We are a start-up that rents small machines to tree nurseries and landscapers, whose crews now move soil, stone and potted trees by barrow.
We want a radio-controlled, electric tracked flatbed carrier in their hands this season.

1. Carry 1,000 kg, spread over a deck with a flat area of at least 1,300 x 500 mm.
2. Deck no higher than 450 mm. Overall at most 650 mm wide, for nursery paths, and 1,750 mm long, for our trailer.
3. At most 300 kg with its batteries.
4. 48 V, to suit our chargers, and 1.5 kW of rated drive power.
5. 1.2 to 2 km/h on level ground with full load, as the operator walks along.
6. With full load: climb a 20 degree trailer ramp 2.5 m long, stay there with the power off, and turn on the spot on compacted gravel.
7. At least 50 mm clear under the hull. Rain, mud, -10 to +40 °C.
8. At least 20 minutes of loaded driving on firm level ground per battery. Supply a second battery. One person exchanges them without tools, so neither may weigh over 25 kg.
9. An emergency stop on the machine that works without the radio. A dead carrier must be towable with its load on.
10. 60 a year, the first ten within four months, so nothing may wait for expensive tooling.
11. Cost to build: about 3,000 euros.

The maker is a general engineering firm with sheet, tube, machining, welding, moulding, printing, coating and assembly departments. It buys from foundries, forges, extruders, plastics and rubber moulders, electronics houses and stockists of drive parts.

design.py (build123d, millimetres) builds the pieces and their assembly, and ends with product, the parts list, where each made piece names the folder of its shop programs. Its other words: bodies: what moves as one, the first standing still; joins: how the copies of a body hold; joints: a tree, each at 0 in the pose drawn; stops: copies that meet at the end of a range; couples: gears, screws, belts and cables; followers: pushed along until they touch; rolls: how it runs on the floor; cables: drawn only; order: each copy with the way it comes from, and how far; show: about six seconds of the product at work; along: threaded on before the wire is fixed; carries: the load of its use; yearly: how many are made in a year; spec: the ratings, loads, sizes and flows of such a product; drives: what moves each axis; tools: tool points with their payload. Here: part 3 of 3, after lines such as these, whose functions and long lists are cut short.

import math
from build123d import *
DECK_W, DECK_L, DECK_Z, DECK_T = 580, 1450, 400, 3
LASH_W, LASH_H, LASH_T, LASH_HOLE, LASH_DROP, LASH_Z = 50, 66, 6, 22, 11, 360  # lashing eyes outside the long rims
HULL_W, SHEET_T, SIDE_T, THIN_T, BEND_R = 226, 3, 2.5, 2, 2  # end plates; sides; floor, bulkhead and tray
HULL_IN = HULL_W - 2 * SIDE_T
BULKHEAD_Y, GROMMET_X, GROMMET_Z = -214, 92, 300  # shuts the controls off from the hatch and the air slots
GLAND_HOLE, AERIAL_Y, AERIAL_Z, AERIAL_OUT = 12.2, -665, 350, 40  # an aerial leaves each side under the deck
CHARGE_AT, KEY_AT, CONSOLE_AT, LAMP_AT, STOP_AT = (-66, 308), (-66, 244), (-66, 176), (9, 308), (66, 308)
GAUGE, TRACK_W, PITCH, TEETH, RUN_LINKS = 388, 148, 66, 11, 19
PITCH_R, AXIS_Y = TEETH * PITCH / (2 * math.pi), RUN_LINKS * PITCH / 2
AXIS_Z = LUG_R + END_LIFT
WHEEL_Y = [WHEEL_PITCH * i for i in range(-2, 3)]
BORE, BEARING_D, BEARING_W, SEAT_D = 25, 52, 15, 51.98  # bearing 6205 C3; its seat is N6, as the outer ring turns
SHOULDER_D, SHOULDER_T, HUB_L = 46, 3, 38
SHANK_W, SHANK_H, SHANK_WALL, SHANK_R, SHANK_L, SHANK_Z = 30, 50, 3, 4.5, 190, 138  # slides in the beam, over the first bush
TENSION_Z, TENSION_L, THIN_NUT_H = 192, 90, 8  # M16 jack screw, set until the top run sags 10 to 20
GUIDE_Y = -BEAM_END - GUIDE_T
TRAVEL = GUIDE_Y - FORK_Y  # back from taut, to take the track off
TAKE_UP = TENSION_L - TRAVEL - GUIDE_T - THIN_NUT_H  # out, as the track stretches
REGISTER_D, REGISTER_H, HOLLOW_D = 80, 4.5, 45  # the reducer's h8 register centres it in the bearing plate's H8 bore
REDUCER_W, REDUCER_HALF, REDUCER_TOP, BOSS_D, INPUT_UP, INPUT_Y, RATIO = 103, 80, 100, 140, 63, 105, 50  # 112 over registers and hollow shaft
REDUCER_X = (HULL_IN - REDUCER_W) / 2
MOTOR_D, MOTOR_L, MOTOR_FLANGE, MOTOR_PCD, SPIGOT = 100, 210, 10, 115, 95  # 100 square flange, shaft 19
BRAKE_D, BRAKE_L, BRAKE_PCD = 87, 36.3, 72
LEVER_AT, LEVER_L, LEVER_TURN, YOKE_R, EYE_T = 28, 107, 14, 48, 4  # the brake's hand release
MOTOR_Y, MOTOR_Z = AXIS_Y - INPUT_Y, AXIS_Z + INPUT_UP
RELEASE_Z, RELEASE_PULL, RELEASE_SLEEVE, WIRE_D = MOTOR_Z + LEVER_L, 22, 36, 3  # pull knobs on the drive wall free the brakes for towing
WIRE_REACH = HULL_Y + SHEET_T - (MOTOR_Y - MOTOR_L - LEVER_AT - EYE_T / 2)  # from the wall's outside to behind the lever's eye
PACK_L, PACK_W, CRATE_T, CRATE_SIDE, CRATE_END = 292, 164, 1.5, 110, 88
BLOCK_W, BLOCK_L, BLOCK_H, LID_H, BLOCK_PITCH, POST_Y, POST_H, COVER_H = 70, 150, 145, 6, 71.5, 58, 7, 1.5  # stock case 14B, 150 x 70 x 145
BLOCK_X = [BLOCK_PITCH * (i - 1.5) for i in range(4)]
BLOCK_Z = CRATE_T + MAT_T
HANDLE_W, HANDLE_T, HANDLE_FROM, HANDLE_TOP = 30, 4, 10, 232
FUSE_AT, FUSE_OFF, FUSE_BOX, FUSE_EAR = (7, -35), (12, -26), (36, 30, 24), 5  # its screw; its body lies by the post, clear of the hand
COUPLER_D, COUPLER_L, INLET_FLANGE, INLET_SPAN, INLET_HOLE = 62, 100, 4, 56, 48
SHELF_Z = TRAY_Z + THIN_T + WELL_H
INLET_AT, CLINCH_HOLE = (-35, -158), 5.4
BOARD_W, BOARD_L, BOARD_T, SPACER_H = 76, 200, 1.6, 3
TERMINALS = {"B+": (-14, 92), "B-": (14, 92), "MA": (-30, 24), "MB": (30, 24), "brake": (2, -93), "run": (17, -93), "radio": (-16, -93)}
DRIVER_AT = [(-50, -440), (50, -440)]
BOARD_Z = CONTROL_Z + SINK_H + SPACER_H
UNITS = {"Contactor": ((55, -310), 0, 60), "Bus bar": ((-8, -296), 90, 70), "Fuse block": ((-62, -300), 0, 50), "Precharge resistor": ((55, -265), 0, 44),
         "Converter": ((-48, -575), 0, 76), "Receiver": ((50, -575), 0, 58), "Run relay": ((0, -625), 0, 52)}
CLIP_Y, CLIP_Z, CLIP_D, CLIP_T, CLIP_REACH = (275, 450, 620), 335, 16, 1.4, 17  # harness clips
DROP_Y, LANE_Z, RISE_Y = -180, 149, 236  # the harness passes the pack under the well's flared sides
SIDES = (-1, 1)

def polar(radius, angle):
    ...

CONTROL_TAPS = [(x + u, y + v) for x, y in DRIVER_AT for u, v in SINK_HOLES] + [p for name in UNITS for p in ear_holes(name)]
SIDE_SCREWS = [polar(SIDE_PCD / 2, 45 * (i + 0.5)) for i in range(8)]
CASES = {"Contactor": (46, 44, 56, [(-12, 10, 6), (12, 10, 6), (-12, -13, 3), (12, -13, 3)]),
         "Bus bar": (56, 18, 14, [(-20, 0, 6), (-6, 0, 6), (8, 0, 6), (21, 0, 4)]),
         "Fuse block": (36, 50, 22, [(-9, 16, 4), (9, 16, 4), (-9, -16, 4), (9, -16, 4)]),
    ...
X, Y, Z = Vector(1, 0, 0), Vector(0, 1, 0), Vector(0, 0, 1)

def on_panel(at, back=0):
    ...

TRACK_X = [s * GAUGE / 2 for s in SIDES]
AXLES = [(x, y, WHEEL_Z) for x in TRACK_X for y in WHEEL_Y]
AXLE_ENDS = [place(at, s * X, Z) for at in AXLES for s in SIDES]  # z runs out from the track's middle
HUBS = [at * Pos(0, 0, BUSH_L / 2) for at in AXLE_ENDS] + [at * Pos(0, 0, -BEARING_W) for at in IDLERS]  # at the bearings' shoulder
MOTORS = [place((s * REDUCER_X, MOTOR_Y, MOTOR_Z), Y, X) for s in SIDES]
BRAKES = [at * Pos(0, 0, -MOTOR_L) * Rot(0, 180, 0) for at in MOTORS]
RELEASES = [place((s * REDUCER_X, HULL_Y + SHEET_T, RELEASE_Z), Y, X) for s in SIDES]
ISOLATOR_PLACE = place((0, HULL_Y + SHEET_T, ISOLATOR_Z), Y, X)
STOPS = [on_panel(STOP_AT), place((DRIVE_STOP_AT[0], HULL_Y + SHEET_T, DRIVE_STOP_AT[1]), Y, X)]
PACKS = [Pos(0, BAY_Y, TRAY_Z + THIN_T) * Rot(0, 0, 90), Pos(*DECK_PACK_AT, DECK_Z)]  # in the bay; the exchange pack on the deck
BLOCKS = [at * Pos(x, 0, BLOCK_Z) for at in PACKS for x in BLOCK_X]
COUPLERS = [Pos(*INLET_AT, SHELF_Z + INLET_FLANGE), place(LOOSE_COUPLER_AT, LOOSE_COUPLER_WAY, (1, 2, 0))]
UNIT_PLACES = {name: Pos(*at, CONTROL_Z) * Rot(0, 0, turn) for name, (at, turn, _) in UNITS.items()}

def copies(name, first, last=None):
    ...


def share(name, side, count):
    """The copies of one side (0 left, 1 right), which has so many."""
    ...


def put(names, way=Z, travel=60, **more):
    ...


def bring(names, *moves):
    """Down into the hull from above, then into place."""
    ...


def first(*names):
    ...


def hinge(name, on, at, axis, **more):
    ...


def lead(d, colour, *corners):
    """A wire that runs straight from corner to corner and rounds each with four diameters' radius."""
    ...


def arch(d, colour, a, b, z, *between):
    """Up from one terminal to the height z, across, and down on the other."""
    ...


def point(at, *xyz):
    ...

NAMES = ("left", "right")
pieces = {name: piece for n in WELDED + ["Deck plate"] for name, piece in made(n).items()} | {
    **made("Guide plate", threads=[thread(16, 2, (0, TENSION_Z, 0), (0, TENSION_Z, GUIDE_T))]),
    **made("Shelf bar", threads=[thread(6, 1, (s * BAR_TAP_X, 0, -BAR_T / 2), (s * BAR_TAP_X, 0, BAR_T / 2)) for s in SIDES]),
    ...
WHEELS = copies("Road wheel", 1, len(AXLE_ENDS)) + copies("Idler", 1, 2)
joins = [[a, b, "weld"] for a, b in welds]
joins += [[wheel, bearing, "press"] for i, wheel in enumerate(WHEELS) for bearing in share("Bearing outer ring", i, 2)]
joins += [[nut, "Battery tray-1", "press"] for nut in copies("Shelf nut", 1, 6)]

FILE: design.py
joins += [[foam, f"Crate-{k + 1}", "glue"] for k in (0, 1) for foam in [f"Crate mat-{k + 1}", *share("Crate pad", k, 2)]]  # self-adhesive
joins += [[f"Battery case-{i + 1}", f"Crate mat-{i // 4 + 1}", "glue"] for i in range(len(BLOCKS))]  # double-sided tape, drawn without thickness
joins += [[f"Battery lid-{i + 1}", f"Battery case-{i + 1}", "glue"] for i in range(len(BLOCKS))]  # sealed by their maker
joins += [["Lamp lens-1", "Lamp body-1", "glue"]]
joins += [[f"Thermal pad-{i}", f"Heat sink-{i}", "glue"] for i in (1, 2)]
joins += [["Coupler-1", "Inlet-1", "snap"]]
joins += [["Crate-2", "Deck plate-1", "rests"], ["Console socket insert-1", "Console socket shell-1", "press"]]

bodies = {"frame": [], "hatch": ["Hatch-1", *copies("Hatch rib", 1, 5)], "stop button": ["Stop button head-1"], "second stop button": ["Stop button head-2"], "key": ["Key switch lock-1"], "isolator": ["Isolator knob-1"], "coupler": ["Coupler-2"]}
joints = [
    {"name": "hatch", "type": "slide", "on": "frame", "moves": "hatch", "at": [0, 0, DECK_Z], "axis": [0, 0, 1], "range": [0, 100], "loose": True},
    {"name": "stop button", "type": "slide", "on": "frame", "moves": "stop button", "at": list(point(on_panel(STOP_AT), 0, 0, 39)), "axis": [0, 1, 0], "range": [0, 5]},
    {"name": "second stop button", "type": "slide", "on": "frame", "moves": "second stop button", "at": list(point(STOPS[1], 0, 0, 39)), "axis": [0, -1, 0], "range": [0, 5]},
    hinge("key", "frame", point(on_panel(KEY_AT), 0, 0, 0), Y, range=[0, 90]),
    hinge("isolator", "frame", point(ISOLATOR_PLACE, 0, 0, 0), Y, range=[0, 90]),
    # The exchange pack's coupler has a slack ball joint: it hangs on its two stiff leads
    hinge("coupler", "frame", point(COUPLERS[1], 0, 0, COUPLER_L), Plane(COUPLERS[1]).z_dir) | {"type": "ball", "slack": True}]
couples, stops, followers = [], [], []
for k, (side, s, x) in enumerate(zip(NAMES, SIDES, TRACK_X)):
    i, hub = k + 1, len(AXLE_ENDS) + k
    bodies[f"{side} sprocket"] = [f"{n}-{i}" for n in ("Sprocket", "Drive shaft", "Reducer wheel", "Reducer key", "Flanged bearing inner ring", "End washer", "End bolt")] + share("Key", k, 2)
    bodies[f"{side} rotor"] = [f"{n}-{i}" for n in ("Motor rotor", "Reducer pinion", "Brake disc")]
    bodies[f"{side} fork"] = [f"{n}-{i}" for n in ("Fork back", "Fork shank", "Idler axle")] + share("Fork cheek", k, 2) + [
        *share("Axle sleeve", k, 2), *share("Axle nut", len(AXLES) // 2 + k, 2), *share("Bearing inner ring", hub, 2)]
    bodies[f"{side} idler"] = [f"Idler-{i}", f"Circlip-{hub + 1}", *share("Bearing outer ring", hub, 2)]
    bodies |= {f"{side} {name.lower()}": [f"{name}-{i}"] for name in ("Tension screw", "Lock nut", "Brake lever")}
    bodies[f"{side} release knob"] = [f"{n}-{i}" for n in ("Release knob", "Release nipple", "Nipple screw")]
    screw = {"type": "screw", "pitch": 2}
    joints += [hinge(f"{side} sprocket", "frame", (x, AXIS_Y, AXIS_Z), -X), hinge(f"{side} rotor", "frame", (s * REDUCER_X, MOTOR_Y, MOTOR_Z), Y),
               hinge(f"{side} fork", "frame", (x, GUIDE_Y, SHANK_Z), -Y, range=[-TRAVEL, TAKE_UP]) | {"type": "slide"},
               hinge(f"{side} idler", f"{side} fork", (x, -AXIS_Y, AXIS_Z), -X),
               hinge(f"{side} tension screw", "frame", (x, GUIDE_Y, TENSION_Z), -Y, range=[-180 * TRAVEL, 180 * TAKE_UP], after={f"{side} lock nut": 180 * TAKE_UP}) | screw,
               hinge(f"{side} lock nut", f"{side} tension screw", (x, GUIDE_Y, TENSION_Z), Y, range=[0, 180 * TAKE_UP]) | screw,
               hinge(f"{side} brake lever", "frame", point(BRAKES[k], 0, 0, LEVER_AT), -X, range=[0, LEVER_TURN]),
               hinge(f"{side} release knob", "frame", point(RELEASES[k], 0, 0, 0), Y, range=[0, RELEASE_PULL]) | {"type": "slide"}]
    followers += [{"joint": f"{side} fork", "between": [f"Fork back-{i}", f"Tension screw-{i}"], "toward": -1},
                  {"joint": f"{side} brake lever", "between": [f"Brake lever-{i}", f"Release nipple-{i}"], "toward": -1}]  # the brake's springs return its lever
    stops += [{"joint": f"{side} fork", "at": -TRAVEL, "between": [f"Fork back-{i}", f"Guide plate-{i}"]},
              {"joint": f"{side} tension screw", "at": 180 * TAKE_UP, "between": [f"Lock nut-{i}", f"Guide plate-{i}"]},
              *[{"joint": f"{side} release knob", "at": at, "between": [f"Release knob-{i}", f"Release sleeve-{i}"]} for at in (0, RELEASE_PULL)]]
    couples += [{"follows": f"{side} rotor", "drive": f"{side} sprocket", "ratio": RATIO, "between": [f"Reducer pinion-{i}", f"Reducer wheel-{i}"], "unit": True},
                {"follows": f"{side} idler", "drive": f"{side} sprocket", "between": [f"Idler-{i}", f"Sprocket-{i}"], "belt": f"Track-{i}"}]
    for n in range(k * len(AXLES), (k + 1) * len(AXLES)):
        name = f"{side} wheel {n % len(AXLES) + 1}"
        bodies[name] = [f"Road wheel-{n + 1}", f"Circlip-{n + 1}", *share("Bearing outer ring", n, 2)]
        joints.append(hinge(name, "frame", point(HUBS[n], 0, 0, BEARING_W), -X))
        couples.append({"follows": name, "drive": f"{side} sprocket", "between": [f"Road wheel-{n + 1}", f"Sprocket-{i}"], "belt": f"Track-{i}"})


def wheel_group(n, *more):
    """A wheel with its two bearings and the circlip."""
    out = Plane(HUBS[n]).z_dir
    return {"group": f"wheel {n + 1}", "steps": [first(WHEELS[n]), *[put([f"Bearing outer ring-{b}", f"Bearing inner ring-{b}"], out) for b in (2 * n + 1, 2 * n + 2)], put(f"Circlip-{n + 1}", out, 20), *more]}


def track_frame(k):
    i, s = k + 1, SIDES[k]
    steps = [first(f"Track beam-{i}"), put(share("Axle bush", k, 5), s * X), put(f"Beam cap-{i}", Y), put(f"Guide plate-{i}", -Y), put(share("Skid", k, 2), -Z)]
    return [{"group": f"track frame {i}", "steps": steps}, put(f"@track frame {i}", s * X, 100)]


def running_gear(k):
    i, s, hub, steps = k + 1, SIDES[k], len(AXLE_ENDS) + k, []
    for n in range(k * len(WHEEL_Y), (k + 1) * len(WHEEL_Y)):  # the inner wheel comes from below, with its nut lying in its hub
        inner, outer = 2 * n + 1 - k, 2 * n + k
        steps += [wheel_group(inner, put(f"Axle nut-{n + 1}", -s * X, 30)), {"put": [f"@wheel {inner + 1}"], "path": [list(-s * X * (SHOULDER_T + 0.5)), [0, 0, -140]]},
                  wheel_group(outer), put(f"@wheel {outer + 1}", s * X, 70), put(f"Road axle-{n + 1}", s * X, 150)]
    # The cheeks are welded on a spacer 0.3 wider than the idler's rings and sleeves; the axle's nuts draw them in.
    fork = [first(f"Fork back-{i}"), put(f"Fork shank-{i}", Y), put(share("Fork cheek", k, 2), -Y),
            wheel_group(hub, *[put(sleeve, e * X, 20) for e, sleeve in zip(SIDES, share("Axle sleeve", k, 2))]), put(f"@wheel {hub + 1}", -Y, 160), put(f"Idler axle-{i}", s * X, 110),
            *[put(nut, e * X, 40) for e, nut in zip(SIDES, share("Axle nut", len(AXLES) // 2 + k, 2))]]
    return [*steps, {"group": f"fork {i}", "steps": fork}, put(f"@fork {i}", -Y, 200), put(f"Lock nut-{i}", Z, 40), put(f"Tension screw-{i}", Y, TENSION_L)]


def drive(k):
    i, s = k + 1, SIDES[k]
    gear = [first(f"Reducer case-{i}", f"Reducer wheel-{i}", f"Reducer pinion-{i}"), put([f"Motor case-{i}", f"Motor rotor-{i}"], -Y), put(share("Motor screw", k, 4), -Y, 25),
            put([f"Brake {n}-{i}" for n in ("body", "disc", "lever")], -Y, 30), put(share("Brake screw", k, 3), -Y, 50)]
    shaft = [first(f"Drive shaft-{i}"), put([f"Flanged bearing {n}-{i}" for n in ("housing", "outer ring", "inner ring")], -s * X, 170), put(f"Reducer key-{i}", Z, 20),
             *[put(key, e * Z, 20) for e, key in zip(SIDES, share("Key", k, 2))]]
    return [{"group": f"gear motor {i}", "steps": gear}, {"put": [f"@gear motor {i}"], "path": [list(-s * X * (REGISTER_H + 0.5)), [0, 0, 90], [0, -20, 0], [0, 0, 260]]},
            put(share("Reducer screw", k, len(SIDE_SCREWS)), s * X, 40), {"group": f"shaft {i}", "steps": shaft}, put(f"@shaft {i}", s * X, 130), put(share("Bearing bolt", k, 4), s * X, 30),
            put(f"Sprocket-{i}", s * X, 70), put(f"End washer-{i}", s * X, 20), put(f"End bolt-{i}", s * X, 30),
            {"put": [f"Track-{i}"], "in_place": "wound"}]  # endless, and levered on from the side with the fork drawn back


def pack(k):
    i, along = k + 1, Plane(PACKS[k]).x_dir
    steps = [first(f"Crate-{i}"), put(share("Handle post", k, 2), Z, 120), put(f"Handle grip-{i}"),
             *[{"put": [foam], "path": [[0, 0, CRATE_SIDE], list(along * PACK_L)]} for foam in [f"Crate mat-{i}", *share("Crate pad", k, 2)]]]
    steps += [{"put": [f"Battery case-{4 * k + n}", f"Battery lid-{4 * k + n}"], "path": [list(along * shift), [0, 0, 240]] if shift else [[0, 0, 240]]}
              for n, shift in ((2, -BLOCK_PITCH), (3, BLOCK_PITCH), (1, 0), (4, 0))]
    steps += [put(f"Pack fuse-{i}", along, 50), put(f"Fuse screw-{i}", Z, 20)]
    return [{"group": f"pack {i}", "steps": steps}, put(f"@pack {i}", Z, 280), {"put": [f"Coupler-{i}"], "path": [[0, 0, 50], [0, 8, 0], [0, 0, 170]]}]


order = [
    {"group": "tray", "steps": [first("Battery tray-1"), put(copies("Shelf nut", 1, 6), -Z, 20)]},
    first("Hull floor-1"), put("Hull side-1", -X), put(copies("Cross tie", 1, 4), X, 100), put("Tie web-1", -Y), put("Tie web-2", Y),
    put(["Drive tie-1", "Bulkhead-1", *copies("Shelf bar", 1, 2)], X), put("Hull side-2", X, 100),
    put("@tray", Z, 280), put("Bearing plate-1", -X), put("Bearing plate-2", X), put("End panel-1", -Y), put("Drive wall-1", Y), put("Towing eye-1", -Y), put("Towing eye-2", Y), *track_frame(0), *track_frame(1),
    {"group": "deck frame", "steps": [first("Long rim-1"), put(copies("Short rim", 1, 2) + copies("Cross member", 1, 2), X), put("Long rim-2", X),
                                      put(copies("Deck arm", 1, 6)), put(copies("Rim sleeve", 1, 12), Z, 40), put(copies("Weld nut", 1, 12), -Z, 20),
                                      put(share("Lashing eye", 0, 4), -X), put(share("Lashing eye", 1, 4), X)]},
    put("@deck frame"), *running_gear(0), *running_gear(1), *drive(0), *drive(1),
    put(["Stop button body-1", "Stop button head-1"], -Y), put(["Lamp body-1", "Lamp lens-1"], -Y), put(["Key switch bezel-1", "Key switch lock-1"], -Y),
    put(["Stop button nut-1", "Lamp nut-1", "Key switch nut-1"], Y, 50), put(["Stop button contacts-1", "Key switch contacts-1"], Y, 20),
    bring([f"Console socket {n}-1" for n in ("shell", "insert", "pins")], Y * 110), put("Console socket nut-1", -Y, 20), put("Charging socket-1", -Y, 40), put(copies("Socket screw", 1, 2), -Y, 20),
    {"group": "controls", "steps": [first("Control plate-1"), put(copies("Heat sink", 1, 2) + [f"{name}-1" for name in UNITS]), put(copies("Unit screw", 1, len(CONTROL_TAPS)), Z, 20),
                                    put(copies("Thermal pad", 1, 2) + copies("Board spacer", 1, 12), Z, 20), put(copies("Driver board", 1, 2), Z, 30), put(copies("Board screw", 1, 12), Z, 20)]},
    put("@controls", Z, 220), put(copies("Plate screw", 1, 4), Z, 20), put(copies("Grommet", 1, 2), -Y, 20),
    put(["Isolator body-1", "Isolator knob-1"], Y), put(copies("Isolator screw", 1, 2), Y, 20),
    put(["Stop button body-2", "Stop button head-2"], Y), put("Stop button nut-2", -Y, 50), put("Stop button contacts-2", -Y, 20),
    *[step for i in (1, 2) for step in (bring([f"Release nut-{i}"], -Y * 40), put([f"Release sleeve-{i}", f"Release knob-{i}"], Y, WIRE_REACH + 20),
                                        bring([f"Release nipple-{i}"], -Y * 20), put(f"Nipple screw-{i}", Z, 20))],
    {"put": ["Inlet-1"], "path": [[0, 0, 40], [0, 8, 0], [0, 0, 200]]}, put(copies("Shelf screw", 1, 4), Z, 20),
    *[step for k, s in enumerate(SIDES) for step in (put(share("Cable clip", k, 3), Z, 100), put(share("Clip screw", k, 3), s * X, 20), bring(share("Clip nut", k, 3), -s * X * 20))],
    *[step for i, s in enumerate(SIDES, 1) for step in (bring([f"Aerial gland-{i}"], -s * X * 20), put(f"Gland nut-{i}", s * X, 20))],
    *pack(0), {"put": ["Battery strap-1"], "in_place": "threaded"}, put("Strap buckle-1", Z, 120), put(copies("Strap washer", 1, 2), Z, 20), put(copies("Strap screw", 1, 2), Z, 20),
    put("Deck plate-1"), put(copies("Deck bolt", 1, 12), Z, 70),
    {"group": "hatch", "steps": [first("Hatch-1"), put(copies("Hatch rib", 1, 3), -Z), put(copies("Hatch rib", 4, 5), -Z)]}, put("@hatch"), *pack(1)]


def stud(name, n):
    _, _, height, studs = CASES[name]
    return point(UNIT_PLACES[name], *studs[n][:2], height + 8)


def terminal(k, name):
    return DRIVER_AT[k][0] + TERMINALS[name][0], DRIVER_AT[k][1] + TERMINALS[name][1], BOARD_Z + BOARD_T


def from_panel(d, colour, at, offset, end, z, out=30, aside=0):
    """From a terminal on the back of a panel fitting, at the height z to the unit whose terminal it drops on."""
    a = point(on_panel(at), *offset)
    rise = [(a[0] + aside, a[1] + out, z)] if abs(z - a[2]) > 1 else []
    return lead(d, colour, a, (a[0], a[1] + out, a[2]), *rise, (end[0], end[1], z), end)


def pack_leads(at, plug, body):
    """Four blocks in series with the fuse in the link between the outer two, and both ends to the coupler."""
    post = lambda n, s, up=0: point(at, BLOCK_X[n], s * POST_Y, BLOCK_Z + BLOCK_H + POST_H + up)
    fuse = lambda x: point(at, FUSE_AT[0] + FUSE_OFF[0] + x, FUSE_AT[1] + FUSE_OFF[1], HANDLE_TOP - 20)
    over = HANDLE_TOP - 20 - BLOCK_Z - BLOCK_H - POST_H
    tail = lambda u: [point(plug, 0, u, COUPLER_L + 50), point(plug, 0, u, COUPLER_L - 12)]
    ends = [lead(5, "black", post(0, -1), post(0, -1, 45), *tail(-7)), lead(5, "#7a2028", post(1, 1), post(1, 1, 36), *tail(7))]
    for end in ends:
        end["through"][-1][0] = body
    return [lead(5, "#e8707a", post(0, 1), post(0, 1, over), fuse(-50), fuse(-FUSE_BOX[0] / 2)), lead(5, "yellow", fuse(FUSE_BOX[0] / 2), fuse(48), post(3, -1, over - 25), post(3, -1)),
            lead(5, "black", post(3, 1), post(3, 1, 45), post(2, 1, 45), post(2, 1)), lead(5, "black", post(2, -1), post(2, -1, 24), post(1, -1, 24), post(1, -1)), *ends]


def trunk(k, u, v):
    """One of a side's five wires, u toward the wall and v up in the bundle: through the grommet, down, past the pack and up into the first clip."""
    inside, lane = SIDES[k] * (GROMMET_X + u), SIDES[k] * (HULL_IN / 2 - CLIP_T - CLIP_D / 2 + u)
    return [(inside, BULKHEAD_Y - 40, GROMMET_Z + v), (inside, DROP_Y + v, GROMMET_Z + v), (lane, DROP_Y + v, LANE_Z + v),
            (lane, RISE_Y - v, LANE_Z + v), (lane, RISE_Y - v, CLIP_Z + v), (lane, CLIP_Y[0] + 35, CLIP_Z + v)]


def from_driver(d, colour, k, name, way, *ends):
    a = terminal(k, name)
    return lead(d, colour, a, (a[0], a[1], way[0][2]), *way, *ends)


def side_leads(k):
    """Two motor leads and the brake's twin cable."""
    s = SIDES[k]
    box = [point(MOTORS[k], s * 12, -MOTOR_D / 2 - 20, 40 + e * 12 - MOTOR_L) for e in SIDES]
    ways = [trunk(k, -3, 3), trunk(k, 3, 3), trunk(k, 3, -3)]
    return [*[from_driver(6, colour, k, name, way, (end[0], end[1], way[-1][2]), end) for name, colour, way, end in zip(("MA", "MB"), ("red", "black"), ways, box)],
            from_driver(4, "grey", k, "brake", ways[2], point(BRAKES[k], *polar(BRAKE_D / 2, -90 - s * 45), 10))]


def second_stop_leads():
    """From fuse 1 along the left wall to the drive wall's stop button, through both its contacts, and back along the right wall to the key."""
    left, right = [trunk(k, 7, 0) for k in (0, 1)]
    fuse, key = stud("Fuse block", 3), point(on_panel(KEY_AT), *KEY_ON[1])
    ports = [point(STOPS[1], *at) for at in (STOP_LATCH[0], STOP_LATCH[1], STOP_RUN[1], STOP_RUN[0])]
    behind = [(x, y - 22, z) for x, y, z in ports]
    ends = [[(way[-1][0], CLIP_Y[-1] + 20, z) for z in (way[-1][2], ports[0][2])] for way in (left, right)]
    return [lead(1.8, "red", fuse, (fuse[0], fuse[1], left[0][2]), *left[:-1], *ends[0], behind[0], ports[0]),
            lead(1.8, "red", ports[1], behind[1], behind[2], ports[2]),
            lead(1.8, "red", key, (key[0], key[1] + 30, key[2]), (key[0], key[1] + 30, 340), (key[0], -280, 340), (right[0][0], -280, 340),
                 *right[:-1], *ends[1], behind[3], ports[3])]


def supply_leads():
    """Plus goes along the left to the isolator and comes back along the right; minus goes straight to the bus bar."""
    plus, minus = [(INLET_AT[0] + s * 10, INLET_AT[1], SHELF_Z - 26) for s in SIDES]
    left, right, low = trunk(0, -3, -3), trunk(1, -3, -3), SHELF_Z - 60
    ends = [[(way[-1][0], CLIP_Y[-1] + 30, way[-1][2]), (s * 11, CLIP_Y[-1] + 30, way[-1][2]), point(ISOLATOR_PLACE, s * 11, 0, -30)] for s, way in zip(SIDES, (left, right))]
    contactor, bar = stud("Contactor", 0), stud("Bus bar", 2)
    return [lead(6, "red", plus, (plus[0], plus[1], low), (left[2][0], plus[1] + 10, left[2][2]), *left[3:-1], *ends[0]),
            lead(6, "red", contactor, (contactor[0], contactor[1], right[0][2]), *right[:-1], *ends[1]),
            lead(6, "black", minus, (minus[0], minus[1], low - 12), (left[2][0], left[2][1], low - 12), *left[1::-1], (bar[0], bar[1], left[0][2]), bar)]


AERIALS = [lead(4, "black", a, (a[0], a[1], 250), (s * 45, AERIAL_Y + 30, AERIAL_Z), (s * 45, AERIAL_Y, AERIAL_Z), (s * (HULL_W / 2 + AERIAL_OUT), AERIAL_Y, AERIAL_Z))
           for s, a in zip(SIDES, (stud("Receiver", 4), stud("Receiver", 6)))]
COIL = {"d": 7, "finish": "white rubber", "through": [["frame", [x, y, DECK_Z + z], way] for x, y, z, way in (
    (130, -200, 10, [-0.3, -1, 0]), (85, -300, 14, [-0.7, -0.7, 0.2]), (20, -328, 26, [-1, 0.2, 0]), (-52, -210, 4, [0, 1, 0]), (20, -140, 18, [1, 0, 0]),
    (96, -225, 4, [0, -1, 0]), (45, -310, 14, [-1, 0, 0.1]), (-14, -250, 34, [0, 1, 0.3]), (-12, -170, 60, [0.1, 1, 0]), (-2, -140, 30, [0.2, 0.4, -1]))]}

# Rails
#   48 V, 12 Ah, 60 A: pack and its fuse > coupler > inlet > isolator > contactor > B+ of both drivers; B- returns by the bus bar (6 mm2)
#     100 ohm across the contactor charge the drivers' capacitors before it closes
#   48 V, 10 A: isolator > fuse block (2.5 mm2); charging socket > fuse 2
#     fuse 1 > both NCs of the drive wall's stop button in series (0.75 mm2) > key's "on" contact > panel's stop button, first NC > run relay (1 mm2)
#     the key's "start" contact bridges the relay, which then holds itself; after a stop only a new start restores power
#     run relay > converter; run relay > panel's stop button, second NC > RUN of both drivers, which feeds their gates and, by a 1 A fuse, the brakes
#     so either button closes both brakes and shuts both bridges by wire, whatever contactor and controllers do
#   12 V, 3 A: converter > lamp, receiver and contactor coil, 0.35 A (1 mm2)
# Loads
#   left and right motor, 20 A rated, 60 A for 10 s, drawing 30 A each at most from the pack: MA and MB of their driver (6 mm2)
#   left and right brake, 0.42 A: the driver's brake output (twin 0.75 mm2)
#   each driver takes its pulses from the receiver (twin) and reads its current on a shunt in each leg; over 77 A or 60 V a comparator shuts its bridge
#   the console socket and both aerials go to the receiver
KEY_ON, KEY_START = [[(s * 5, v * 14, -43.5) for v in SIDES] for s in SIDES]
STOP_LATCH, STOP_RUN = [[(s * 5, v * 14, -45.5) for v in SIDES] for s in SIDES]

cables = [
    *pack_leads(PACKS[0], COUPLERS[0], "frame"), *pack_leads(PACKS[1], COUPLERS[1], "coupler"), *supply_leads(), *side_leads(0), *side_leads(1),
    *[arch(6, "red", stud("Contactor", 1), terminal(k, "B+"), 312) for k in (0, 1)], *[arch(6, "black", stud("Bus bar", k), terminal(k, "B-"), 275 + 8 * k) for k in (0, 1)],
    *[arch(3.5, "red", stud("Contactor", 0), stud("Fuse block", n), 288) for n in (0, 1)], *[arch(2.5, "red", stud("Contactor", n), stud("Precharge resistor", n), 280) for n in (0, 1)],
    from_panel(2.5, "red", CHARGE_AT, (-4, 0, -24), stud("Fuse block", 2), CHARGE_AT[1]), from_panel(2.5, "black", CHARGE_AT, (4, 0, -24), stud("Bus bar", 3), CHARGE_AT[1]),
    *second_stop_leads(),
    from_panel(2.5, "red", KEY_AT, KEY_ON[0], point(on_panel(STOP_AT), *STOP_LATCH[0]), 268, 18),
    from_panel(2.5, "red", STOP_AT, STOP_LATCH[1], stud("Run relay", 0), STOP_AT[1] + 14, 15),
    from_panel(2.5, "red", KEY_AT, KEY_START[1], stud("Run relay", 0), 280, 12), from_panel(2.5, "brown", KEY_AT, KEY_START[0], stud("Run relay", 1), 274, 24),
    *[arch(2.5, "brown", stud("Run relay", 1), end, 268) for end in (stud("Run relay", 2), stud("Converter", 0))],
    *[arch(2.5, "black", stud("Converter", 1), end, 280) for end in (stud("Run relay", 3), stud("Bus bar", 3))],
    from_panel(2.5, "brown", STOP_AT, STOP_RUN[0], stud("Run relay", 1), STOP_AT[1] - 14, 15), from_panel(2.5, "brown", STOP_AT, STOP_RUN[1], terminal(1, "run"), STOP_AT[1] + 14),
    arch(2.5, "brown", terminal(1, "run"), terminal(0, "run"), 262),
    *[arch(2.5, colour, stud("Converter", n), end, z) for n, colour in ((2, "orange"), (3, "blue")) for end, z in ((stud("Contactor", n), 322), (stud("Receiver", 5 - n), 256))],
    from_panel(2.5, "orange", LAMP_AT, (-6, 0, -37), stud("Converter", 2), LAMP_AT[1]), from_panel(2.5, "blue", LAMP_AT, (6, 0, -37), stud("Converter", 3), LAMP_AT[1]),
    *[arch(3, "grey", stud("Receiver", k), terminal(k, "radio"), 270) for k in (0, 1)],
    from_panel(4, "grey", CONSOLE_AT, (4, 4, -16.5), stud("Receiver", 5), 285, 18, 70), *AERIALS, COIL]

product = {
    "name": "Tracked flatbed carrier",
    "yearly": 60,
    "pieces": pieces, "bodies": bodies, "joins": joins, "joints": joints, "stops": stops, "couples": couples, "followers": followers,
    "drives": [{"joint": f"{side} sprocket", "by": [f"Motor case-{i}", f"Motor rotor-{i}"], "rated": 220, "peak": 640, "speed": 180, "brake": True} for i, side in enumerate(NAMES, 1)],
    "rolls": {"along": [0, 1, 0], "wheels": []},
    "tools": [{"on": "Deck plate-1", "at": [0, 0, DECK_Z], "payload_kg": 1000}],
    "carries": [{"on": ["Deck plate-1", "Hatch-1"], "newtons": 9810}],  # spread over the deck
    "cables": cables,
    "order": order,
    "show": [{"move": {"roll": TEETH * PITCH, "left sprocket": 360, "right sprocket": 360}, "seconds": 2.2},
             {"move": {"left sprocket": 540, "right sprocket": 180}, "seconds": 1.2},
             {"move": {"roll": 0, "left sprocket": 180, "right sprocket": -180}, "seconds": 2.2},
             {"move": {"stop button": 5}, "seconds": 0.4}],
    "spec": {"grams": 270000, "size": [DECK_W + 2 * LASH_T, None, DECK_Z + HANDLE_TOP], "volts": 48, "watts": 1500},
}
